A regional education authority runs an after-school drone racing league and will buy by open tender. Teams of pupils need a bare frame for a racing quadcopter flown by video (FPV). They fit their own motors, propellers, boards, cameras and battery. Frames land hard on grass in dry weather every week, so a pupil must be able to change a broken arm with hand tools, without dismantling the rest of the structure. Other damaged pieces must be replaceable singly, because the authority orders spares by the piece for the whole contract. The boards and the pilot's camera need shielding from knocks, and the battery must come out between heats. Frames are stored with the arms fitted.

| Need | Target or limit |
|---|---|
| Quantity | 500 a year |
| Price, ex works | 80 euros at most |
| Rotor axes | 265 mm on the diagonal |
| Propellers | 127 or 152.4 mm, at least 15 mm above the motor seat |
| Motors | M3 holes on a 16 × 19 mm cross; about 35 g each with propeller |
| Thrust | 10 N a motor; seat rises 1.5 mm at most |
| Bare mass, with screws | 210 g at most |
| Equipment carried | 0.45 kg in all |
| Battery | 75 × 34 × 26 mm, 180 g, 20 mm strap |
| Flight controller and power distribution board | each up to 36 mm square, M3 holes on a 30.5 mm square |
| Pilot's camera | M2 holes on a 24 to 28 mm square |
| Recording camera | 70 g |
| Knocks without damage | 50 N sideways at the top; 50 N from ahead at the nose |
| Storage case, inside | 280 × 230 × 105 mm |

**Design reasoning**

**What full thrust does**

Four motors at 10 N lift about 0.65 kg, frame and equipment together: 40 / (0.65 × 9.81) = 6.3 g. The battery then presses with about 11 N and the recording camera with 4.3 N. I design for 12 N and 6 N. The other cases are one motor lifting its arm and the two 50 N knocks.

**Where the rotors stand**

A square pattern on a 265 mm diagonal puts the axes 187.4 mm apart. With 152.4 mm propellers that leaves a 35 mm corridor, only 3.5 mm on each side of a nose 28 mm wide. I spread the axes to 212 mm across and 159 mm along, which is still 265 mm on the diagonal. The corridor grows to 59.6 mm. The price is a gap of only 6.6 mm between front and rear discs.

The frame fits the case with rigid arms, so there is no folding hinge to wear or to buy.

**The battery between two modules**

A battery under the belly takes every landing, and one on the roof raises the heaviest item. I put it in the middle. The power module below holds the arms between two centre plates. A bridge above carries boards and cameras on four posts, each 30 mm long.

The posts leave 38 mm between them and the screw heads beside the pack leave 37.3 mm, for a pack 34 mm wide. The height leaves 4 mm over the pack for strap and padding. Over the pack, the screw heads under the bridge's floor lie flush, so nothing digs into the battery. Four M3 screws release the whole bridge.

**Arms: stiff, light and affordable**

Carbon laminate would be lighter and stiffer, but its sheet costs several times as much as aluminium, so with a tight price limit I leave it out. A flat 3 mm phenolic arm bends too far: 10 × 75³ / (3 × 10,000 × 50) = 2.8 mm. At 5 mm it would be stiff enough, but about 10 g heavier a set than what follows.

I choose aluminium 7075-T6, 3 mm thick and hollowed from below inside a rim. The hollows remove about 2,400 mm³, or 27 g over four arms. Solid arms would take the frame past 210 g.

Between motor and screws the bending stress is highest 40 mm from the motor, where the web is 1.5 mm thick: 400 N mm / 6.6 mm³ = 61 MPa. The arm itself bends about 0.8 mm. With the give of the centre plates I estimate 1.0 mm at the motor.

**Holding an arm with two screws**

The arm lies on the 2 mm lower plate. Two screws, 75 mm from the motor, pass up through plate and arm into 8 mm spacers. The root runs 18 mm further in and bears on the plate, so the screws together hold 10 × 93 / 18 = 52 N.

Separate screws hold the spacers to the upper plate, and four 11 mm pillars tie the plates directly. With its two lower screws out, an arm slides out sideways while everything else stays together.

**A housing from flat sheet**

A moulded shell would be smooth, but a tool at around 10,000 euros adds 20 euros to each of the first 500 frames. I build the housing from 1.5 mm sheet: two long side plates, four cross plates with tabs, and two outer guards beside the recording camera. Four bought 25 mm posts draw the sides together. The cross plates are 25.1 mm wide at their shoulders, so the sides squeeze them, if each batch is cut to suit its posts, whose length can vary by as much.

The plates are phenolic laminate, which insulates the boards. Glass-epoxy is tougher, but at 1.85 against 1.35 g/cm³ it would add about 28 g to some 76 g of plates and break the mass limit.

**Sideways knocks**

A 50 N knock near the crest acts 72 mm above the feet of the bridge posts, and the rear pair takes about 35 N of it. One post then sees 35 × 72 / 44 = 57 N of pull and 18 N sideways. Even with its top end free to turn, its waist sees 18 × 25 / 9.2 = 49 MPa, well within 6061-T6.

At the nose, the side plates reach 1.5 mm down over a tongue of the lower plate, 0.3 mm clear on each side. The tongue stops a sideways swing, and the bridge still lifts straight off.

**Cameras, boards and wires**

The pilot's camera sits on an upright plate about 25 mm behind the front edges of the side plates. That plate belongs to the bridge. Its lower tabs guide the bridge home, and it presses 0.5 mm into a rubber foot.

The flight controller stands on four nylon posts on the floor. An arch in each side plate lets a 36 mm board slide in over the studs, and a spanner reaches the nuts from the side. The distribution board goes between the centre plates. Speed controllers are tied to the arms, and wires leave the open side of the sandwich and climb a post. The transmitter and receiver go on the tail shelf.

A 36 mm board stands 4 mm outside each side plate, where the floor alone would cover it only from below. So a piece of 15 × 10 × 1.5 mm aluminium angle stands before each arch. Its wall is 9 mm outside the board's edge and rises 3 mm above the studs, and about 10 mm of the arch stays open at each end for wires. It is open on top, where the housing stands 33 mm higher and meets the ground first.

Two screws with nylon nuts hold each cover to the floor. A 50 N knock on the wall's top edge pulls each screw with 50 × 15 / (2 × 4) = 94 N, about 6 MPa in the nut's thread. The floor, bent over some 20 mm of width at each screw, sees 375 / 7.5 = 50 MPa, about half of what the laminate bears. To fit a board, one lifts the bridge off and unscrews the covers.

**Making 500 a year**

All plates and arms are routed from sheet, which needs no tool for each shape and lets spares be cut singly. The cutter leaves a radius in inside corners, so tabs and slots have relieved corners where shoulders must seat. Tabs have a 0.4 mm lead-in on both faces, which means turning those plates over once.

Bridge posts and pillars are turned. Corner blocks are sawn from flat bar, board covers from angle. Spacers, cross posts, board posts and screws are bought.

**Order of assembly**

Pillars go on the lower plate first, then arms and spacers. The bridge posts are screwed to the upper plate before it goes on, because their screw heads end up inside the sandwich. The housing is built with one side plate lying flat and the cross plates standing in its slots, then closed with the other side. It goes onto the floor with four screws from below, the board covers are screwed on beside it, and the bridge goes onto its posts with four from above.

**Check against the brief**

- Quantity, 500 a year: not shown. No process needs a dedicated mould or die, but the machine hours for 8,000 routed pieces a year are still to be counted.
- Price: not costed, and the board covers add to it; quotes must settle it before the tender. Aluminium arms, routed sheet and bought spacers serve it.
- Rotor diagonal: met, 265 mm.
- Propellers: met. The larger discs clear each other by 6.6 mm. Blades 15 mm above the seat pass 3.9 mm over the upper plate's screw heads.
- Motor holes: met by radial slots.
- Seat rise: about 1.0 mm, to be tested. The root's end need sink only 0.17 mm to make it 1.5 mm, so the plates' give must be calculated first.
- Mass: the pieces add up to about 203 g with the board covers, and the camera wedge would add about 1 g; the guards that the pilot's camera still needs will add to that. Laminate a tenth too thick would add 7.6 g and break the limit, so its thickness must be held closer; to be weighed.
- Equipment load, 0.45 kg: to be tested at full thrust.
- Battery and boards: met. The pack slides out rearward, and 26 mm slots take its strap. A 36 mm flight controller stands 4 mm outside each side plate, and a removable cover 9 mm beyond its edge takes the knocks.
- Pilot's camera: met for its holes. A camera board more than 29 mm high must stand 2 mm off its plate to clear two screw heads. The side plates end ahead of that board, so it needs a guard on each side, which isn't in the model yet.
- Recording camera: there is a place for one up to 25 mm wide between the side plates; the authority has yet to name its width. The deck falls 21° towards the nose, so a camera laid flat would look down. A loose foam wedge, not in the parts list yet, is to level it, 24 mm wide, 40 mm long and 15 mm high at the front, and cable ties hold both to the deck.
- Knocks: to be tested. The posts have margin; the thin laminate is the doubt, and its stress at the posts' feet and the housing's screws must be worked out before release.
- Case: met, about 254 × 204 × 95 mm.
- Arm change: met, two structural screws. Other pieces can be replaced singly too, but a bridge post needs the upper plate off, and a cross plate needs the housing opened.
- Dry weather: met by anodised aluminium and laminate. The blackened screws will rust if stored wet.

Two further weaknesses stay open. An aluminium arm takes a permanent bend from roughly 80 N at the motor, where carbon would spring back. The authority must be asked whether spare arms will do; if not, the web must be thicker. With a 35 g motor on a seat that gives 1 mm at 10 N, the arm rings near 80 Hz, which the flight controller's tuning must allow for; if a trial flight shows that it can't, the arm must be stiffened.

design.py (build123d, millimetres) builds the pieces and their assembly, and ends with product, the parts list, where each made piece names the folder of its shop programs. Its other words: bodies: what moves as one, the first standing still; joins: how the copies of a body hold; joints: a tree, each at 0 in the pose drawn; after: joints that move first; holds_by: the pair that keeps a setting, or hand, or load; order: each copy with the way it comes from, and how far; show: about six seconds of the product at work; comes_out: pulls right out; carries: the load of its use; yearly: how many are made in a year; spec: the ratings, loads, sizes and flows of such a product; tools: tool points with their payload.

FILE: design.py
"""Bare 265 mm FPV racing quadcopter frame: a power module with four arms, and a bridge on four red posts. The nose points to -Y."""
import math

from build123d import *


# Stock and fits
SHEET_T = 1.5
LOWER_T = 2
ARM_T = 3
THREAD_D, THREAD_PITCH, TAP_DRILL_D = 3, 0.5, 2.5  # M3
SCREW_HOLE_D = 3.2
HEAD_D, HEAD_H, SOCKET_AF = 5.7, 1.65, 2  # ISO 7380 M3
HEX_AF, HEX_END_D = 5.5, 5.4
SUNK_HEAD_D, SUNK_RIM_H, SUNK_HOLE_D = 5, 0.2, 3.4  # M3 countersunk screw with a small head, 90 degrees
SUNK_SCREW_L = 6
SUNK_HEAD_H = SUNK_RIM_H + (SUNK_HEAD_D - THREAD_D) / 2
COUNTERSINK_D = SUNK_HEAD_D + 2 * SUNK_RIM_H  # the head lies flush
NUT_H = 2.4  # ISO 4032 M3
TAB_PLAY = 0.15  # slots are this much wider and longer than their tabs, for the sheet's thickness and the cut
PILOT_PLAY = 0.3  # the same, where the camera plate's tabs lead the bridge onto the lower plate
PINCH = 0.1  # cross plates are this much wider than the cross posts are long, so that the side plates squeeze them
CHIN_LAP, CHIN_GAP = 1.5, 0.3  # the side plates reach so far down the lower plate's tongue and so close to it, and it holds the nose sideways
TAB_LEAD = 0.4  # lead-in on all four sides of a tab's end
RELIEF_R = 0.8  # corner relief of tabs and slots, for a 1.5 cutter
SLOT_END_W = 1.1  # the flat on which a tab's edge bears

# Levels: the frame stands on the screw heads under the lower plate
SPACER_L, POST_L, CROSS_POST_L = 8, 30, 25
PILLAR_L = ARM_T + SPACER_L
Z_LOWER = HEAD_H
Z_ARM = Z_LOWER + LOWER_T
Z_SPACER = Z_ARM + ARM_T
Z_UPPER = Z_SPACER + SPACER_L
Z_POST = Z_UPPER + SHEET_T
Z_FLOOR = Z_POST + POST_L
Z_POD = Z_FLOOR + SHEET_T
X_SIDE = CROSS_POST_L / 2
X_GUARD = X_SIDE + SHEET_T
X_SHOULDER = X_SIDE + PINCH / 2

# Arm: origin on the motor axis, +X outward. Outlines are lists of corners (x, y, radius)
MOTOR_X, MOTOR_Y = 106, 79.5
ARM_SWEEP = 23.5
MOTOR_BORE_D = 6.5
MOTOR_CROSS = (16, 19)  # 22xx motor base, M3
MOTOR_SLOTS, MOTOR_SLOT_W = 8, 3.1
GUARD_HOLE_D, GUARD_HOLE_R, GUARD_HOLE_ANGLE = 2.6, 19, 69
ARM_SLOT, ARM_SLOT_X = (15, 3, 1.1), (-29, -54.5)  # rounded windows are (size along X, size along Y, radius)
ROOT_X, ROOT_Y, ROOT_SPARE_X = -75, 11, -83
ARM_HALF = [(22.3, 2.7, 3), (12, 6.7, 7), (10.2, 21.3, 3.5), (4.3, 21.3, 3.5), (-1.5, 14.8, 12), (-15, 12.6, 80), (-30, 11.6, 1), (-31.5, 10.5, 2),
            (-52, 10.5, 2), (-53.5, 11.6, 1), (-70, 12.3, 2), (-72, 15, 3), (-77.5, 15, 4), (-93, 6, 4)]
ARM_RIM = 1.2  # the pad is 1.5 thick inside it, and takes M3 x 4 motor screws
ARM_NECK = ARM_HALF[:6] + [(-31, 10.5, 20)]
ARM_POCKETS = [(ARM_NECK + [(-66, 10.5, 3)], 0.9), (ARM_NECK + [(-41, 10.5, 3)], 1.5), ([(-79, 14, 3), ARM_HALF[-1]], 1.7)]  # (half outline with its rim, depth)

# Centre plates
PILLAR_X, PILLAR_Y = 21.5, 22
POST_X, POST_Y = 22, 43.5
BOARD_PITCH = 30.5  # flight controller and distribution board standard
LOBE = [(45.5, 35.5, 5), (45.5, 52, 16), (36, 64, 5)]  # over each arm root
UPPER_WAIST = [(23, 14, 20), (26.5, 26.5, 10), (35, 33, 15)]
UPPER_FRONT = [(29, -63.5, 8), (11, -56.5, 30), (0, -51.5, 15)]
UPPER_TAIL = [(27, 63, 10), (19, 63, 4), (13.5, 70.5, 4)]
UPPER_WINDOW = [(4, 15, 1.5), (11.5, 21, 2), (11.5, 34, 2), (4, 34, 2)]
UPPER_TAIL_WINDOW = [(4, 52, 2), (10, 52, 2), (14.5, 57, 2), (11, 63.5, 2), (4, 63.5, 2)]
UPPER_BORE_D = 9
UPPER_EYE_D, UPPER_EYE_X = 4.5, 14
UPPER_TIE_Y = -47
LOWER_WAIST = [(28, 23.5, 6), (36, 31, 15)]
LOWER_NOSE = [(30, -63.5, 4), (26, -61.3, 3), (X_SIDE - CHIN_GAP, -77.5, 3), (X_SIDE - CHIN_GAP, -86, 3), (0, -93.5, 14)]
LOWER_REAR = [(29, 63.5, 5), (17, 50, 10)]
LOWER_WINDOW, LOWER_WINDOW_Y = (23, 28, 3), (-19, 26)
LOWER_EYE_D, LOWER_EYE_X = 15, -82  # under each arm root, along the arm
STRAP_SLOT_L, STRAP_SLOT_W, STRAP_SLOT_X = 26, 3, 24
CHIN_HOLE_Y = -88

# Red post and pillar
POST_D, POST_WAIST_D, POST_COLLAR_L, POST_RAMP_L = 6, 4.8, 4, 1
POST_THREAD_L, POST_DRILL_L, DRILL_POINT = 7, 9.5, 118
CROSS_POST_THREAD_L = 8  # as sold
DRILL_TIP_L = TAP_DRILL_D / 2 / math.tan(math.radians(DRILL_POINT / 2))
EDGE_BREAK, THREAD_LEAD_D = 0.3, 3.4

# Board post: the flight controller slides in under the arch and drops over the studs, and a spanner turns its nuts from the side
BOARD_POST_L, BOARD_STUD_L = 6, 6
BOARD_POST_THREAD_L = 5  # as sold

# Floor of the bridge: nothing stands out under it over the battery
WIDE_BOARD_PITCH = 45  # larger flight controller standard
FLOOR_NOTCH_Y = -62  # ahead of this the side plates reach below the floor
FLOOR_SIDE = [(20, 13, 10), (25.8, 20, 4), (25.8, 26.5, 4), (21.5, 33, 4), (26.3, 40, 5), (26.3, 47, 5), (18.5, 53, 10)]
FLOOR_GAP = 0.3  # to the side plates
FLOOR_NOSE = [(15, FLOOR_NOTCH_Y + FLOOR_GAP, 1), (X_SIDE - FLOOR_GAP, FLOOR_NOTCH_Y + FLOOR_GAP, RELIEF_R), (X_SIDE - FLOOR_GAP, -78, 3)]
FLOOR_TAIL = [(15, 62, 3), (7, 68, 5)]
FLOOR_WINDOW, FLOOR_WINDOW_X, FLOOR_WINDOW_Y = (7, 15, 2), 8, 21
FLOOR_END_WINDOW, FLOOR_END_WINDOW_Y = (10, 24, 3), 44
FLOOR_BORE_D, FLOOR_TIE_X = 11, 14

# Board cover: aluminium angle on the larger board's holes. Its wall stands outside the flight controller's edge, and it comes off to let a board in
COVER_X, COVER_L, COVER_CORNER_R = 18.5, 52, 3
COVER_FOOT, COVER_H, COVER_T = 10, 15, 1.5

# Corner block: joins two plates at a right angle, with two screws across it and one upright. One stands behind each foot of the pod, and one carries the camera plate
FOOT_Y, BLOCK_PITCH = 47.5, 13.5
BLOCK_L, BLOCK_W, BLOCK_H = 20, 6, 7
X_BLOCK = X_SIDE - BLOCK_W / 2

# Cross plates: (y, z) of the mid-plane's origin, slope rising to the rear, places of the tabs along it, tab length
DECK_AT, DECK_SLOPE, DECK_TABS, DECK_TAB_L = (-50.3, 66.3), 21, (-23.5, 0, 23.5), 5.5
TOP_AT, TOP_SLOPE, TOP_TABS, TOP_TAB_L = (1.5, 90), 8, (-8.3, 8.3), 6
SHELF_AT, SHELF_SLOPE, SHELF_TABS, SHELF_TAB_L = (43, 60.4), -17, (-17, 0, 17), 7
VISOR_AT, VISOR_SLOPE, VISOR_TABS, VISOR_TAB_L = (-90.7, 43), 59, (-6.5, 6.5), 5
DECK_FRONT, DECK_REAR = -29.5, 37
DECK_WINDOW, DECK_WINDOW_X, DECK_WINDOW_Y = (5.5, 16, 1.5), 5.5, 12.5
DECK_SLOT, DECK_SLOT_Y, DECK_NOTCH_D = (18, 3.2, 1), 26.5, 3
TOP_HALF = [(0, -13, 20), (X_SHOULDER, -17, 1), (X_SHOULDER, 17, 10), (6, 32.5, 4), (0, 34, 8)]
TOP_BORE_D = 15
AERIAL_D, AERIAL_Y = 6.5, 26  # SMA bulkhead socket
SHELF_L = 47
SHELF_WINDOW, SHELF_WINDOW_Y = (17, 17, 2), 10.5
VISOR_L = VISOR_TABS[1] - VISOR_TABS[0] + VISOR_TAB_L
VISOR_BROW_SAG, VISOR_ARCH_RISE, VISOR_ARCH_W = 2, 6.5, 23

# Camera plate: origin on the lens axis. It is screwed to the bridge and lifts with it, so that the lens keeps its place over the chin post
CAMERA_Y = -70.8
CAMERA_H = Z_FLOOR - Z_ARM
CAMERA_QUARTER = [(16.3, 9, 10), (17.8, 13.5, 4), (15.5, 17.5, 4), (12.5, 18.5, 4)]
CAMERA_WINDOW = (22, 24, 6)
CAMERA_PITCH, CAMERA_SLOT_W = (24, 28), 2.2  # board camera, M2
CAMERA_TAB_X, CAMERA_TAB_L, CAMERA_TAB_ROOT = 7, 5, 20  # two tabs at each end
CAMERA_BLOCK_Y = CAMERA_Y - (SHEET_T + BLOCK_W) / 2
PAD_D, PAD_TOP_D, PAD_H, PAD_EDGE_R = 8, 7, 2.2, 0.7  # stick-on rubber foot between the lower tabs
PAD_SQUEEZE = 0.5  # the bridge screws press the camera plate so far into it


def along(at, slope, s, n=0):
    """The point s along a sloping plate and n above it."""
    c, k = math.cos(math.radians(slope)), math.sin(math.radians(slope))
    return at[0] + s * c - n * k, at[1] + s * k + n * c


# Side plate and guard: drawn in the frame's (y, z)
CREST_POST_S, CREST_POST_DROP, LUG_H = 16, 4.4, 3.2
TAIL_POST = along(TOP_AT, TOP_SLOPE, CREST_POST_S, -CREST_POST_DROP)
CREST_POST = along(TOP_AT, TOP_SLOPE, -CREST_POST_S, -CREST_POST_DROP)
BROW_POST, CHIN_POST = (-82.5, 57), (-83.5, 7.5)
LUGS = [(*along(TOP_AT, TOP_SLOPE, s, n), r) for s, n, r in [(15, LUG_H, 3), (1.5, LUG_H, 1.5), (-1, 0.8, 1), (-3.5, LUG_H, 1.5), (-19, LUG_H, 2.5)]]
SIDE_OUTLINE = [(68.5, 52, 3), (65.3, 71, 2), (44, 81.5, 100), (22.5, 90, 6), *LUGS, (-18.5, 83, 2), (-85.5, 60.3, 5), (-99.5, 33.5, 14), (-95, 17, 12),
                (-84.5, Z_ARM - CHIN_LAP, 3.5), (-78.3, Z_ARM - CHIN_LAP, 3), (-81, 20, 10), (-84.5, 29, 12), (-80, 42, 8), (-75, 45.7, 6), (FLOOR_NOTCH_Y, 45.7, 0.8), (FLOOR_NOTCH_Y, Z_POD, 0),
                (-37, Z_POD, 3), (-36.5, 55, 3), (-12.5, 68.3, 14), (15.5, 68.3, 8), (35.5, 54.5, 3), (36.5, Z_POD, 3), (62, Z_POD, 4)]
SIDE_WINDOWS = [[(58.5, 68.5, 1.2), (43.5, 73.8, 1.2), (41, 67.3, 1.2), (56.5, 60.3, 1.2)], [(38.5, 76.7, 1.2), (21.5, 83, 1.2), (20.5, 77.5, 1.2), (35, 71.8, 1.2)]]
SIDE_EYE, SIDE_EYE_D = (2.5, 80.3), 7
CHEEK_HOLE, CHEEK_HOLE_D = (-91, 16.3), 3
TIE_SLOT_L, TIE_SLOT_W, TIE_SLOT_DROP, TIE_SLOTS = 13, 2, 3.7, (-4.5, 19)
GUARD_OUTLINE = [(-9.5, 89.8, 4), (-54, 82, 170), (-88.3, 60, 6), (-86, 50.5, 5.5), (-77, 50.5, 8), (-65, 56.3, 6), (-42, 56.3, 5), (-20, 67.5, 4), (-21, 79.6, 2), (-9.5, 79.6, 4)]

SIGNS = (-1, 1)
CORNERS = [(sx, sy) for sy in SIGNS for sx in SIGNS]
UP = (Align.CENTER, Align.CENTER, Align.MIN)


def arm_points(*points):
    """Points of the arm, at all four corners of the frame."""
    placed = [along((MOTOR_X, MOTOR_Y), ARM_SWEEP, x, y) for x, y in points]
    return [(sx * x, sy * y) for sx, sy in CORNERS for x, y in placed]


def square(x, y):
    return [(sx * x, sy * y) for sx, sy in CORNERS]


ROOT_HOLES = [(ROOT_X, s * ROOT_Y) for s in SIGNS]
SPACERS = arm_points(*ROOT_HOLES)
PILLARS = square(PILLAR_X, PILLAR_Y)
POSTS = square(POST_X, POST_Y)
BOARD_HOLES = square(BOARD_PITCH / 2, BOARD_PITCH / 2)
COVER_HOLES = square(WIDE_BOARD_PITCH / 2, WIDE_BOARD_PITCH / 2)
FEET = square(X_BLOCK, FOOT_Y)
FOOT_HOLES = [(s * FOOT_Y + t * BLOCK_PITCH / 2, Z_POD + BLOCK_H / 2) for s in SIGNS for t in SIGNS]
CAMERA_SLOTS = [(s * CAMERA_TAB_X, CAMERA_Y) for s in SIGNS]


def profile(corners):
    """A face through corners (x, y, radius)."""
    with BuildSketch() as face:
        Polygon(*[(x, y) for x, y, _ in corners], align=None)
        for x, y, radius in corners:
            if radius:
                fillet(face.vertices().sort_by_distance((x, y, 0))[0], radius)
    return face.sketch


def fore(corners):
    """The same corners ahead of the cross axis."""
    return [(x, -y, r) for x, y, r in reversed(corners)]


def both_sides(half):
    return half + [(-x, y, r) for x, y, r in reversed(half) if x]


def tab_slot(length, play=TAB_PLAY):
    """A slot along X for a tab. Its corners are relieved into the long sides, so that its ends stay flat and bear."""
    between_reliefs = length + play - 2 * RELIEF_R
    with BuildSketch() as slot:
        Rectangle(between_reliefs, SHEET_T + play)
        with GridLocations(between_reliefs, 0, 2, 1):
            SlotCenterToCenter(SLOT_END_W + play, 2 * RELIEF_R, rotation=90)
    return slot.sketch


def tabs(places, length, span):
    """Bars across a plate, whose ends are its tabs."""
    with BuildSketch() as pattern:
        with Locations(*[(0, y) for y in places]):
            Rectangle(span, length)
        chamfer(pattern.vertices(), TAB_LEAD)
    return pattern.sketch


def reliefs(places, length, limit=math.inf):
    """Round notches beside the tabs, which let the shoulders seat."""
    beside = [y + s * (length / 2 + RELIEF_R) for y in places for s in SIGNS]
    with BuildSketch() as pattern:
        with Locations(*[(s * X_SHOULDER, y) for y in beside for s in SIGNS if abs(y) < limit]):
            Circle(RELIEF_R)
    return pattern.sketch


def bevelled(span, plane=Plane.XZ):
    """The section through a plate's tabs, with their ends bevelled on both faces."""
    with BuildSketch(plane) as section:
        Rectangle(span, SHEET_T, align=(Align.CENTER, Align.MIN))
        chamfer(section.vertices(), TAB_LEAD)
    return section.sketch


def arm_pocket(half):
    """What lies inside the rim of that part of the arm."""
    with BuildSketch() as pocket:
        add(profile(half + fore(half)))
        offset(amount=-ARM_RIM)
    return pocket.sketch


def slots_for(at, slope, places, length):
    """The slots that a cross plate needs in a side plate."""
    slot = tab_slot(length)
    with BuildSketch() as pattern:
        with Locations(*[Location(along(at, slope, s), slope) for s in places]):
            add(slot)
    return pattern.sketch


def deck_slots():
    """Slots for the deck's tabs, and under them for cable ties."""
    with BuildSketch() as pattern:
        add(slots_for(DECK_AT, DECK_SLOPE, DECK_TABS, DECK_TAB_L))
        with Locations(*[along(DECK_AT, DECK_SLOPE, s, -TIE_SLOT_DROP) for s in TIE_SLOTS]):
            SlotOverall(TIE_SLOT_L, TIE_SLOT_W, rotation=DECK_SLOPE)
    return pattern.sketch


def make_arm():
    with BuildPart() as arm:
        extrude(profile(ARM_HALF + fore(ARM_HALF)), amount=ARM_T)
        with BuildSketch():
            Circle(MOTOR_BORE_D / 2)
            with PolarLocations(sum(MOTOR_CROSS) / 4, MOTOR_SLOTS, start_angle=180 / MOTOR_SLOTS):
                SlotCenterToCenter((MOTOR_CROSS[1] - MOTOR_CROSS[0]) / 2, MOTOR_SLOT_W)
            with Locations(*[(x, 0) for x in ARM_SLOT_X]):
                RectangleRounded(*ARM_SLOT)
        extrude(amount=ARM_T, mode=Mode.SUBTRACT)
        with PolarLocations(GUARD_HOLE_R, 3, start_angle=-GUARD_HOLE_ANGLE, angular_range=2 * GUARD_HOLE_ANGLE, endpoint=True):
            Hole(GUARD_HOLE_D / 2)
        with Locations(*ROOT_HOLES, (ROOT_SPARE_X, 0)):
            Hole(SCREW_HOLE_D / 2)
        for half, depth in ARM_POCKETS:
            extrude(arm_pocket(half), amount=depth, dir=(0, 0, 1), mode=Mode.SUBTRACT)
    return arm.part


def make_lower_plate():
    side = LOWER_WAIST + LOBE
    with BuildPart() as plate:
        extrude(profile(both_sides(LOWER_NOSE[::-1] + fore(side) + side + LOWER_REAR)), amount=LOWER_T)
        with BuildSketch():
            with GridLocations(2 * STRAP_SLOT_X, 0, 2, 1):
                SlotOverall(STRAP_SLOT_L, STRAP_SLOT_W, rotation=90)
            with Locations(*CAMERA_SLOTS):
                add(tab_slot(CAMERA_TAB_L, PILOT_PLAY))
            with Locations(*[(0, y) for y in LOWER_WINDOW_Y]):
                RectangleRounded(*LOWER_WINDOW)
            with Locations(*arm_points((LOWER_EYE_X, 0))):
                Circle(LOWER_EYE_D / 2)
        extrude(amount=LOWER_T, mode=Mode.SUBTRACT)
        with Locations(*SPACERS, *PILLARS, (0, CHIN_HOLE_Y)):
            Hole(SCREW_HOLE_D / 2)
        with Locations(*BOARD_HOLES):  # for a distribution board
            Hole(SCREW_HOLE_D / 2)
    return plate.part


def make_upper_plate():
    side = UPPER_WAIST + LOBE
    with BuildPart() as plate:
        extrude(profile(both_sides(UPPER_FRONT[::-1] + fore(side) + side + UPPER_TAIL)), amount=SHEET_T)
        with BuildSketch():
            add(profile(UPPER_WINDOW))
            mirror(about=Plane.XZ)
            add(profile(UPPER_TAIL_WINDOW))
            mirror(about=Plane.YZ)
            Circle(UPPER_BORE_D / 2)
            with GridLocations(2 * UPPER_EYE_X, 0, 2, 1):
                Circle(UPPER_EYE_D / 2)
            with Locations(*arm_points((ROOT_SPARE_X, 0))):
                Circle(UPPER_EYE_D / 2)
        extrude(amount=SHEET_T, mode=Mode.SUBTRACT)
        with Locations(*SPACERS, *PILLARS, *POSTS, (0, UPPER_TIE_Y)):
            Hole(SCREW_HOLE_D / 2)
    return plate.part


def make_floor():
    with BuildPart() as plate:
        extrude(profile(both_sides(FLOOR_NOSE[::-1] + fore(FLOOR_SIDE) + FLOOR_SIDE + FLOOR_TAIL)), amount=SHEET_T)
        with BuildSketch():
            Circle(FLOOR_BORE_D / 2)
            with Locations(*square(FLOOR_WINDOW_X, FLOOR_WINDOW_Y)):
                RectangleRounded(*FLOOR_WINDOW)
            with GridLocations(0, 2 * FLOOR_END_WINDOW_Y, 1, 2):
                RectangleRounded(*FLOOR_END_WINDOW)
            with Locations(*CAMERA_SLOTS):
                add(tab_slot(CAMERA_TAB_L))
        extrude(amount=SHEET_T, mode=Mode.SUBTRACT)
        with Locations(*POSTS, *COVER_HOLES, *[(s * FLOOR_TIE_X, 0) for s in SIGNS], (0, CAMERA_BLOCK_Y)):
            Hole(SCREW_HOLE_D / 2)
        with Locations(*[from_below(x, y, 0) for x, y in FEET + BOARD_HOLES]):
            CounterSinkHole(SUNK_HOLE_D / 2, COUNTERSINK_D / 2, counter_sink_angle=90)
    return plate.part


def make_corner_block():
    """All three holes are tapped M3 right through, so it goes in either way round."""
    with BuildPart() as block:
        Box(BLOCK_L, BLOCK_W, BLOCK_H)
        with Locations(Plane.XY.offset(BLOCK_H / 2), Plane.XY.rotated((180, 0, 0)).offset(BLOCK_H / 2)):
            CounterSinkHole(THREAD_D / 2, THREAD_LEAD_D / 2, BLOCK_H / 2, counter_sink_angle=90)
        with Locations(Plane.XZ.offset(BLOCK_W / 2), Plane.XZ.rotated((180, 0, 0)).offset(BLOCK_W / 2)), GridLocations(BLOCK_PITCH, 0, 2, 1):
            CounterSinkHole(THREAD_D / 2, THREAD_LEAD_D / 2, BLOCK_W / 2, counter_sink_angle=90)
    return block.part


def make_board_cover():
    """Origin on the foot's inner edge, +X outward."""
    with BuildPart() as cover:
        with BuildSketch(Plane.XZ.offset(-COVER_L / 2)):
            Polygon((0, 0), (COVER_FOOT, 0), (COVER_FOOT, COVER_H), (COVER_FOOT - COVER_T, COVER_H), (COVER_FOOT - COVER_T, COVER_T), (0, COVER_T), align=None)
        extrude(amount=COVER_L)
        fillet(cover.edges().filter_by(Axis.X).sort_by(Axis.Z)[-2:], COVER_CORNER_R)
        with Locations(*[(WIDE_BOARD_PITCH / 2 - COVER_X, s * WIDE_BOARD_PITCH / 2) for s in SIGNS]):
            Hole(SCREW_HOLE_D / 2)
    return cover.part


def make_side_plate():
    with BuildPart() as plate:
        extrude(profile(SIDE_OUTLINE), amount=SHEET_T)
        with BuildSketch():
            for window in SIDE_WINDOWS:
                add(profile(window))
            with Locations(SIDE_EYE):
                Circle(SIDE_EYE_D / 2)
            with Locations((FLOOR_NOTCH_Y + RELIEF_R, Z_POD)):  # lets the foot seat on the floor
                Circle(RELIEF_R)
            add(deck_slots())
            add(slots_for(TOP_AT, TOP_SLOPE, TOP_TABS, TOP_TAB_L))
            add(slots_for(SHELF_AT, SHELF_SLOPE, SHELF_TABS, SHELF_TAB_L))
            add(slots_for(VISOR_AT, VISOR_SLOPE, VISOR_TABS, VISOR_TAB_L))
        extrude(amount=SHEET_T, mode=Mode.SUBTRACT)
        with Locations(TAIL_POST, CREST_POST, BROW_POST, CHIN_POST, *FOOT_HOLES):
            Hole(SCREW_HOLE_D / 2)
        with Locations(CHEEK_HOLE):
            Hole(CHEEK_HOLE_D / 2)
    return plate.part


def make_guard():
    with BuildPart() as guard:
        extrude(profile(GUARD_OUTLINE), amount=SHEET_T)
        extrude(deck_slots(), amount=SHEET_T, mode=Mode.SUBTRACT)
        with Locations(CREST_POST, BROW_POST):
            Hole(SCREW_HOLE_D / 2)
    return guard.part


def make_deck():
    with BuildPart() as deck:
        with BuildSketch():
            with Locations((0, (DECK_FRONT + DECK_REAR) / 2)):
                Rectangle(2 * X_SHOULDER, DECK_REAR - DECK_FRONT)
            add(tabs(DECK_TABS, DECK_TAB_L, 2 * (X_GUARD + SHEET_T)))
            add(reliefs(DECK_TABS, DECK_TAB_L), mode=Mode.SUBTRACT)
        extrude(amount=SHEET_T)
        extrude(bevelled(2 * (X_GUARD + SHEET_T)), amount=DECK_REAR - DECK_FRONT, both=True, mode=Mode.INTERSECT)
        with BuildSketch():
            with Locations(*square(DECK_WINDOW_X, DECK_WINDOW_Y)):
                RectangleRounded(*DECK_WINDOW)
            with Locations((0, DECK_SLOT_Y)):
                RectangleRounded(*DECK_SLOT)
            with Locations(*[(s * DECK_WINDOW_X, DECK_REAR) for s in SIGNS]):
                Circle(DECK_NOTCH_D / 2)
        extrude(amount=SHEET_T, mode=Mode.SUBTRACT)
    return deck.part


def make_top_plate():
    with BuildPart() as plate:
        with BuildSketch():
            add(profile(both_sides(TOP_HALF)))
            add(tabs(TOP_TABS, TOP_TAB_L, 2 * X_GUARD))
            add(reliefs(TOP_TABS, TOP_TAB_L), mode=Mode.SUBTRACT)
        extrude(amount=SHEET_T)
        extrude(bevelled(2 * X_GUARD), amount=2 * AERIAL_Y, both=True, mode=Mode.INTERSECT)
        Hole(TOP_BORE_D / 2)
        with Locations((0, AERIAL_Y)):
            Hole(AERIAL_D / 2)
    return plate.part


def make_tail_shelf():
    with BuildPart() as shelf:
        with BuildSketch():
            Rectangle(2 * X_SHOULDER, SHELF_L)
            add(tabs(SHELF_TABS, SHELF_TAB_L, 2 * X_GUARD))
            add(reliefs(SHELF_TABS, SHELF_TAB_L), mode=Mode.SUBTRACT)
        extrude(amount=SHEET_T)
        extrude(bevelled(2 * X_GUARD), amount=SHELF_L, both=True, mode=Mode.INTERSECT)
        with BuildSketch():
            with GridLocations(0, 2 * SHELF_WINDOW_Y, 1, 2):
                RectangleRounded(*SHELF_WINDOW)
        extrude(amount=SHEET_T, mode=Mode.SUBTRACT)
    return shelf.part


def make_visor():
    with BuildPart() as visor:
        with BuildSketch():
            Rectangle(2 * X_SHOULDER, VISOR_L)
            add(tabs(VISOR_TABS, VISOR_TAB_L, 2 * X_GUARD))
            add(reliefs(VISOR_TABS, VISOR_TAB_L, VISOR_L / 2), mode=Mode.SUBTRACT)
            for edge, sag in ((1, VISOR_BROW_SAG), (-1, VISOR_ARCH_RISE)):  # hollow brow above, arch for the lens below
                radius = (VISOR_ARCH_W ** 2 / 4 + sag ** 2) / (2 * sag)
                with Locations((0, edge * (VISOR_L / 2 - sag + radius))):
                    Circle(radius, mode=Mode.SUBTRACT)
        extrude(amount=SHEET_T)
        extrude(bevelled(2 * X_GUARD), amount=VISOR_L, both=True, mode=Mode.INTERSECT)
    return visor.part


def make_camera_plate():
    inner, outer, tip = CAMERA_TAB_X - CAMERA_TAB_L / 2, CAMERA_TAB_X + CAMERA_TAB_L / 2, CAMERA_H / 2 + SHEET_T
    quarter = CAMERA_QUARTER + [(outer, CAMERA_TAB_ROOT, 1), (outer, tip, TAB_LEAD), (inner, tip, TAB_LEAD)]
    head = quarter + [(inner, CAMERA_H / 2 - RELIEF_R, RELIEF_R)]
    foot = quarter + [(inner, CAMERA_H / 2 - PAD_H + PAD_SQUEEZE, RELIEF_R)]
    with BuildPart() as plate:
        extrude(profile(both_sides(fore(foot) + head)), amount=SHEET_T)
        extrude(bevelled(2 * tip, Plane.YZ), amount=CAMERA_H, both=True, mode=Mode.INTERSECT)
        with Locations((0, (CAMERA_H - BLOCK_H) / 2)), GridLocations(BLOCK_PITCH, 0, 2, 1):
            Hole(SCREW_HOLE_D / 2)
        with BuildSketch():
            RectangleRounded(*CAMERA_WINDOW)
            with PolarLocations(sum(CAMERA_PITCH) / 4 * math.sqrt(2), 4, start_angle=45):
                SlotCenterToCenter((CAMERA_PITCH[1] - CAMERA_PITCH[0]) / 2 * math.sqrt(2), CAMERA_SLOT_W)
        extrude(amount=SHEET_T, mode=Mode.SUBTRACT)
    return plate.part


def make_red_post():
    r, waist, lead = POST_D / 2, POST_WAIST_D / 2, (THREAD_LEAD_D - THREAD_D) / 2
    with BuildPart() as post:
        with BuildSketch(Plane.XZ):
            Polygon((THREAD_LEAD_D / 2, 0), (r - EDGE_BREAK, 0), (r, EDGE_BREAK), (r, POST_COLLAR_L), (waist, POST_COLLAR_L + POST_RAMP_L), (waist, POST_L / 2),
                    (0, POST_L / 2), (0, POST_DRILL_L + DRILL_TIP_L), (TAP_DRILL_D / 2, POST_DRILL_L), (TAP_DRILL_D / 2, POST_THREAD_L), (THREAD_D / 2, POST_THREAD_L),
                    (THREAD_D / 2, lead), align=None)
        revolve(axis=Axis.Z)
        mirror(about=Plane.XY.offset(POST_L / 2))
    return post.part


def hexagon(length):
    """Hexagon bar with turned ends; its flats lie across Y."""
    corner_r = HEX_AF / math.sqrt(3)
    with BuildPart() as bar:
        Cylinder(corner_r + EDGE_BREAK, length, align=UP)
        chamfer(bar.edges().filter_by(GeomType.CIRCLE), corner_r + EDGE_BREAK - HEX_END_D / 2)
        with BuildSketch():
            RegularPolygon(corner_r, 6)
        extrude(amount=length, mode=Mode.INTERSECT)
    return bar.part


def hexagon_post(length, thread_length):
    """A female-female M3 hexagon standoff."""
    with BuildPart() as post:
        add(hexagon(length))
        with Locations(Plane.XY.offset(length), Plane.XY.rotated((180, 0, 0))):
            CounterSinkHole(THREAD_D / 2, THREAD_LEAD_D / 2, thread_length, counter_sink_angle=90)
    return post.part


def make_pillar():
    return hexagon_post(PILLAR_L, PILLAR_L / 2)


def make_arm_spacer():
    return hexagon_post(SPACER_L, SPACER_L / 2)


def make_cross_post():
    return hexagon_post(CROSS_POST_L, CROSS_POST_THREAD_L)


def make_board_post():
    """A male-female standoff, stud upward."""
    with BuildPart() as post:
        add(hexagon(BOARD_POST_L))
        with Locations((0, 0, BOARD_POST_L)):
            Cylinder(THREAD_D / 2, BOARD_STUD_L, align=UP)
        chamfer(post.edges().sort_by(Axis.Z)[-1], EDGE_BREAK)
        with Locations(from_below(0, 0, 0)):
            CounterSinkHole(THREAD_D / 2, THREAD_LEAD_D / 2, BOARD_POST_THREAD_L, counter_sink_angle=90)
    return post.part


def make_board_nut():
    return hexagon_post(NUT_H, NUT_H / 2)


def make_camera_pad():
    with BuildPart() as pad:
        Cone(PAD_D / 2, PAD_TOP_D / 2, PAD_H, align=UP)
        fillet(pad.edges().sort_by(Axis.Z)[-1], PAD_EDGE_R)
    return pad.part


def make_countersunk_screw(length):
    """M3 with a cross recess; the origin is on top of the head."""
    recess, wing, deep = 2.6, 0.6, 1
    with BuildPart() as screw:
        with BuildSketch(Plane.XZ):
            Polygon((0, 0), (0, -length), (TAP_DRILL_D / 2, -length), (THREAD_D / 2, THREAD_PITCH / 2 - length), (THREAD_D / 2, -SUNK_HEAD_H),
                    (SUNK_HEAD_D / 2, -SUNK_RIM_H), (SUNK_HEAD_D / 2, 0), align=None)
        revolve(axis=Axis.Z)
        with BuildSketch():
            Rectangle(recess, wing)
            Rectangle(wing, recess)
        extrude(amount=-deep, mode=Mode.SUBTRACT)
    return screw.part


def make_screw(length):
    """ISO 7380 M3 button head screw."""
    rim, crown_r, socket = 0.3, 1.3, 1.1
    with BuildPart() as screw:
        with BuildSketch(Plane.XZ):
            with BuildLine():
                Polyline((crown_r, HEAD_H), (0, HEAD_H), (0, -length), (TAP_DRILL_D / 2, -length), (THREAD_D / 2, THREAD_PITCH / 2 - length), (THREAD_D / 2, 0), (HEAD_D / 2, 0), (HEAD_D / 2, rim))
                RadiusArc((HEAD_D / 2, rim), (crown_r, HEAD_H), -THREAD_D)
            make_face()
        revolve(axis=Axis.Z)
        with BuildSketch(Plane.XY.offset(HEAD_H)):
            RegularPolygon(SOCKET_AF / 2, 6, major_radius=False)
        extrude(amount=-socket, mode=Mode.SUBTRACT)
    return screw.part


def upright(side, inner):
    """The place of a plate that stands along the frame, with its inner face so far from the middle."""
    return Plane.YZ.offset(inner if side > 0 else -inner - SHEET_T).location


def across(at, slope):
    """The place of a cross plate, by its mid-plane."""
    return Location((0, *at), (slope, 0, 0)) * Location((0, 0, -SHEET_T / 2))


def sideways(side, x, at, turn=0):
    """The place of a fastener whose axis points to that side."""
    return Plane((x, *at), x_dir=(0, 1, 0), z_dir=(side, 0, 0)).location * Rotation(0, 0, turn)


def from_below(x, y, z):
    return Location((x, y, z), (180, 0, 0))


if __name__ == "__main__":
    arm, side_plate, guard, block = make_arm(), make_side_plate(), make_guard(), make_corner_block()
    red_post, pillar, spacer, cross_post = make_red_post(), make_pillar(), make_arm_spacer(), make_cross_post()
    board_post, board_nut, board_cover = make_board_post(), make_board_nut(), make_board_cover()
    screw_5, screw_6, screw_8, sunk_screw = make_screw(5), make_screw(6), make_screw(8), make_countersunk_screw(SUNK_SCREW_L)
    assembly = Compound(children=[
        Location((0, 0, Z_LOWER)) * make_lower_plate(),  # Lower plate-1
        *[Location((sx * MOTOR_X, sy * MOTOR_Y, Z_ARM), (0, 0, 90 - sx * 90 + sx * sy * ARM_SWEEP)) * arm for sx, sy in CORNERS],  # Arm
        *[Location((x, y, Z_SPACER)) * spacer for x, y in SPACERS],  # Arm spacer
        *[Location((x, y, Z_ARM)) * pillar for x, y in PILLARS],  # Pillar
        Location((0, 0, Z_UPPER)) * make_upper_plate(),  # Upper plate-1
        *[Location((x, y, Z_POST)) * red_post for x, y in POSTS],  # Red post
        Location((0, CAMERA_Y, Z_ARM)) * make_camera_pad(),  # Camera pad-1
        across((CAMERA_Y, Z_ARM + CAMERA_H / 2), 90) * make_camera_plate(),  # Camera plate-1
        Location((0, 0, Z_FLOOR)) * make_floor(),  # Floor-1
        *[Location((x, y, Z_POD), (0, 0, 90)) * board_post for x, y in BOARD_HOLES],  # Board post
        *[Location((x, y, Z_POD + BOARD_POST_L), (0, 0, 90)) * board_nut for x, y in BOARD_HOLES],  # Board nut
        *[Location((s * COVER_X, 0, Z_POD), (0, 0, 90 - s * 90)) * board_cover for s in SIGNS],  # Board cover
        *[Location((x, y, Z_POD + COVER_T), (0, 0, 90)) * board_nut for x, y in COVER_HOLES],  # Board nut
        *[Location((x, y, Z_POD + BLOCK_H / 2), (0, 0, 90)) * block for x, y in FEET],  # Corner block
        Location((0, CAMERA_BLOCK_Y, Z_FLOOR - BLOCK_H / 2)) * block,  # Corner block-5
        *[upright(s, X_SIDE) * side_plate for s in SIGNS],  # Side plate
        *[upright(s, X_GUARD) * guard for s in SIGNS],  # Guard
        across(DECK_AT, DECK_SLOPE) * make_deck(),  # Deck-1
        across(TOP_AT, TOP_SLOPE) * make_top_plate(),  # Top plate-1
        across(SHELF_AT, SHELF_SLOPE) * make_tail_shelf(),  # Tail shelf-1
        across(VISOR_AT, VISOR_SLOPE) * make_visor(),  # Visor-1
        *[sideways(1, -X_SIDE, at, TOP_SLOPE) * cross_post for at in (CHIN_POST, BROW_POST, CREST_POST, TAIL_POST)],  # Cross post
        *[from_below(x, y, Z_LOWER) * screw_8 for x, y in SPACERS],  # Long screw
        *[sideways(s, s * (X_GUARD + SHEET_T), at) * screw_8 for s in SIGNS for at in (BROW_POST, CREST_POST)],  # Long screw
        *[from_below(x, y, Z_FLOOR) * sunk_screw for x, y in FEET + BOARD_HOLES],  # Countersunk screw
        *[Location((x, y, Z_POST)) * screw_5 for x, y in SPACERS],  # Short screw
        *[Location((x, y, Z_POD)) * screw_6 for x, y in POSTS],  # Screw
        *[from_below(x, y, Z_UPPER) * screw_6 for x, y in POSTS],  # Screw
        *[from_below(x, y, Z_LOWER) * screw_6 for x, y in PILLARS],  # Screw
        *[Location((x, y, Z_POST)) * screw_6 for x, y in PILLARS],  # Screw
        *[sideways(s, s * X_GUARD, at) * screw_6 for s in SIGNS for at in (CHIN_POST, TAIL_POST)],  # Screw
        *[sideways(s, s * X_GUARD, at) * screw_6 for s in SIGNS for at in FOOT_HOLES],  # Screw
        *[Location((s * BLOCK_PITCH / 2, CAMERA_Y + SHEET_T / 2, Z_FLOOR - BLOCK_H / 2), (-90, 0, 0)) * screw_6 for s in SIGNS],  # Screw
        Location((0, CAMERA_BLOCK_Y, Z_POD)) * screw_6,  # Screw-31
        *[from_below(x, y, Z_FLOOR) * screw_6 for x, y in COVER_HOLES],  # Screw
    ])


def copies(name, first, last):
    return [f"{name}-{k}" for k in range(first, last + 1)]


def thread(start, end, male=False):
    return {"male": male, "d": THREAD_D, "pitch": THREAD_PITCH, "from": start, "to": end}


def threads(length, depth=None):
    """M3 so deep in each end, or right through."""
    spans = ((0, depth), (length, length - depth)) if depth else ((0, length),)
    return [thread([0, 0, a], [0, 0, b]) for a, b in spans]


def routed(folder):
    return {"folder": folder, "material": "phenolic laminate", "finish": "black plastic"}


def tapped(folder, finish, holes):
    return {"folder": folder, "material": "aluminium 6061-T6", "finish": finish, "threads": holes}


def standoff(length, grams, depth=None):
    return {"bought": f"hexagon standoff M3 x {length}, female-female, {HEX_AF} across flats, black anodised aluminium", "material": "aluminium 6061-T6", "finish": "black anodised",
            "grams": grams, "threads": threads(length, depth)}


def nylon(name, grams, holes):
    return {"bought": f"{name}, {HEX_AF} across flats, black nylon", "material": "PA6", "finish": "black plastic", "grams": grams, "threads": holes}


def put(names, way, travel):
    return {"put": names, "from": way, "travel": travel}


def pair_by_pair(firsts, first_way, seconds, second_way, travel):
    """One hand holds the first of a pair while the second is screwed to it."""
    return [step for first, second in zip(firsts, seconds) for step in (put([first], first_way, travel), put([second], second_way, travel))]


def side_with_blocks(side, blocks, first_screw, outside, inside):
    """A side plate, with a corner block screwed behind each of its feet."""
    return [{"put": [f"Side plate-{side}"]}, *[step for block, screw in zip(blocks, (first_screw, first_screw + 2)) for step in (
        put([f"Corner block-{block}"], inside, 15), put(copies("Screw", screw, screw + 1), outside, 15))]]


BRIDGE_SCREWS = copies("Screw", 1, 4)
LIFT = 50  # the bridge comes right off in the hand, and nothing guides it once the camera plate's tabs have left the lower plate
SCREW_TRAVEL = LIFT + 10
RELEASED = {f"bridge screw {k}": 360 * SCREW_TRAVEL / THREAD_PITCH for k in range(1, 5)}
ABOVE, BELOW, LEFT, RIGHT, BEHIND = [0, 0, 1], [0, 0, -1], [1, 0, 0], [-1, 0, 0], [0, 1, 0]  # the craft's own left and right

THRUST = 10  # newtons from each motor at full power
PAYLOAD_KG = 0.45  # motors, propellers, electronics and battery
BATTERY_LOAD, CAMERA_LOAD = 12, 6  # newtons at the 6 g of full power
KNOCK = 50  # newtons on the pod

# The frame is sold bare: motors, propellers, boards, wiring and battery are the owner's, so it has their seats and no drives or cables.
product = {
    "name": "265 mm FPV racing quadcopter frame",
    "yearly": 500,
    "pieces": {
        "Arm": {"folder": "arm", "material": "aluminium 7075-T6", "finish": "#7a7c80 matte anodised"},
        "Lower plate": routed("lower_plate"),
        "Upper plate": routed("upper_plate"),
        "Floor": routed("floor"),
        "Side plate": routed("side_plate"),
        "Guard": routed("guard"),
        "Deck": routed("deck"),
        "Top plate": routed("top_plate"),
        "Tail shelf": routed("tail_shelf"),
        "Visor": routed("visor"),
        "Camera plate": routed("camera_plate"),
        "Red post": tapped("red_post", "#e8150c anodised", threads(POST_L, POST_THREAD_L)),
        "Pillar": tapped("pillar", "black anodised", threads(PILLAR_L)),
        "Corner block": tapped("corner_block", "black anodised", [thread([0, 0, -BLOCK_H / 2], [0, 0, BLOCK_H / 2]),
                                                                  *[thread([s * BLOCK_PITCH / 2, -BLOCK_W / 2, 0], [s * BLOCK_PITCH / 2, BLOCK_W / 2, 0]) for s in SIGNS]]),
        "Board cover": {"folder": "board_cover", "material": "aluminium 6061-T6", "finish": "black anodised"},
        "Arm spacer": standoff(SPACER_L, 0.4),
        "Cross post": standoff(CROSS_POST_L, 1.5, CROSS_POST_THREAD_L),
        "Board post": nylon(f"male-female hexagon standoff M3 x {BOARD_POST_L} + {BOARD_STUD_L}", 0.2,
                            [*threads(BOARD_POST_THREAD_L), thread([0, 0, BOARD_POST_L], [0, 0, BOARD_POST_L + BOARD_STUD_L], male=True)]),
        "Board nut": nylon("hexagon nut M3", 0.05, threads(NUT_H)),
        "Camera pad": {"bought": f"self-adhesive rubber foot {PAD_D} x {PAD_H}", "material": "rubber", "finish": "black rubber", "grams": 0.1},
        "Short screw": {"bought": "ISO7380 M3x5", "finish": "blackened steel"},
        "Screw": {"bought": "ISO7380 M3x6", "finish": "blackened steel"},
        "Long screw": {"bought": "ISO7380 M3x8", "finish": "blackened steel"},
        "Countersunk screw": {"bought": f"countersunk screw M3 x {SUNK_SCREW_L}, small head {SUNK_HEAD_D} x {SUNK_HEAD_H}, cross recess", "material": "cold-heading steel C10C", "finish": "blackened steel",
                              "grams": 0.37, "threads": [thread([0, 0, -SUNK_HEAD_H], [0, 0, -SUNK_SCREW_L], male=True)]},
    },
    "bodies": {
        "power module": [],
        "bridge": ["Floor-1", "Camera plate-1", "Deck-1", "Top plate-1", "Tail shelf-1", "Visor-1", *copies("Side plate", 1, 2), *copies("Guard", 1, 2),
                   *copies("Cross post", 1, 4), *copies("Corner block", 1, 5), *copies("Board post", 1, 4), *copies("Board nut", 1, 8), *copies("Board cover", 1, 2),
                   *copies("Long screw", 9, 12), *copies("Countersunk screw", 1, 8), *copies("Screw", 17, 35)],
        **{name: [screw] for name, screw in zip(RELEASED, BRIDGE_SCREWS)},
    },
    "joins": [["Camera pad-1", "Lower plate-1", "glue"]],
    # Nothing on the frame moves in flight: these joints are the parting of its two modules for repair
    "joints": [
        {"name": "bridge lift", "type": "slide", "on": "power module", "moves": "bridge", "at": [0, 0, Z_FLOOR], "axis": ABOVE, "range": [0, LIFT], "comes_out": True, "holds_by": "hand", "after": RELEASED},
        *[{"name": name, "type": "screw", "on": "power module", "moves": name, "at": [x, y, Z_POD], "axis": ABOVE, "pitch": THREAD_PITCH, "range": [0, turn], "comes_out": True}
          for (name, turn), (x, y) in zip(RELEASED.items(), POSTS)],
    ],
    "order": [
        {"put": ["Lower plate-1"]},
        *pair_by_pair(copies("Pillar", 1, 4), ABOVE, copies("Screw", 9, 12), BELOW, 15),
        *[step for k in range(1, 5) for step in (
            put([f"Arm-{k}"], ABOVE, 15),
            *pair_by_pair(copies("Long screw", 2 * k - 1, 2 * k), BELOW, copies("Arm spacer", 2 * k - 1, 2 * k), ABOVE, 15))],
        {"group": "upper plate", "steps": [{"put": ["Upper plate-1"]}, *pair_by_pair(copies("Red post", 1, 4), ABOVE, copies("Screw", 5, 8), BELOW, 15)]},
        put(["@upper plate"], ABOVE, 20),
        put(copies("Short screw", 1, 8) + copies("Screw", 13, 16), ABOVE, 45),
        put(["Camera pad-1"], ABOVE, 15),
        {"group": "camera mount", "steps": [{"put": ["Corner block-5"]}, put(["Camera plate-1"], BEHIND, 15), put(copies("Screw", 29, 30), BEHIND, 15)]},
        {"group": "left side", "steps": side_with_blocks(2, (2, 4), 25, LEFT, RIGHT)},
        # The pod is built with its right side plate lying flat, so that the cross plates stand upright on their shoulders until the left side meets their bevelled tabs
        {"group": "pod", "steps": [
            *side_with_blocks(1, (1, 3), 21, RIGHT, LEFT),
            put(["Guard-1"], RIGHT, 20),
            *pair_by_pair(copies("Cross post", 1, 4), LEFT, ["Screw-17", "Long screw-9", "Long screw-10", "Screw-18"], RIGHT, 45),
            put(["Deck-1", "Top plate-1", "Tail shelf-1", "Visor-1"], LEFT, 45),
            put(["@left side"], LEFT, 25),
            put(["Guard-2"], LEFT, 20),
            put(copies("Long screw", 11, 12) + copies("Screw", 19, 20), LEFT, 25)]},
        {"group": "bridge", "steps": [
            {"put": ["Floor-1"]},
            *pair_by_pair(copies("Board post", 1, 4), ABOVE, copies("Countersunk screw", 5, 8), BELOW, 20),
            put(copies("Board nut", 1, 4), ABOVE, 15),
            put(["@camera mount"], BELOW, 15),
            put(["Screw-31"], ABOVE, 15),
            put(["@pod"], ABOVE, 60),
            put(copies("Countersunk screw", 1, 4), BELOW, 50),
            *[step for k in (1, 2) for step in (
                put([f"Board cover-{k}"], ABOVE, 20),
                *pair_by_pair([f"Screw-{31 + k}", f"Screw-{33 + k}"], BELOW, [f"Board nut-{4 + k}", f"Board nut-{6 + k}"], ABOVE, 15))]]},
        put(["@bridge"], ABOVE, 60),
        put(BRIDGE_SCREWS, ABOVE, 60),
    ],
    "show": [
        {"move": RELEASED, "seconds": 1.5},
        {"move": {"bridge lift": LIFT}, "seconds": 1.5},
        {"move": {"bridge lift": 0}, "seconds": 1.5},
        {"move": dict.fromkeys(RELEASED, 0), "seconds": 1.5},
    ],
    "tools": [{"on": "Upper plate-1", "at": [0, 0, Z_POST], "payload_kg": PAYLOAD_KG}],
    "carries": [{"on": ["Upper plate-1"], "newtons": BATTERY_LOAD}, {"on": ["Deck-1"], "newtons": CAMERA_LOAD}],
    "spec": {
        "grams": 203,
        "mates": [[plate, f"holes {BOARD_PITCH}"] for plate in ("Floor-1", "Lower plate-1")],
        "loads": [
            *[{"on": f"Arm-{k}", "newtons": THRUST, "way": ABOVE, "at": [sx * MOTOR_X, sy * MOTOR_Y, Z_SPACER]} for k, (sx, sy) in enumerate(CORNERS, 1)],
            {"on": "Side plate-1", "newtons": KNOCK, "way": LEFT, "at": [-X_GUARD, *TAIL_POST]},
            {"on": "Cross post-2", "newtons": KNOCK, "way": [0, 1, 0], "at": [0, *BROW_POST]},
        ],
    },
}
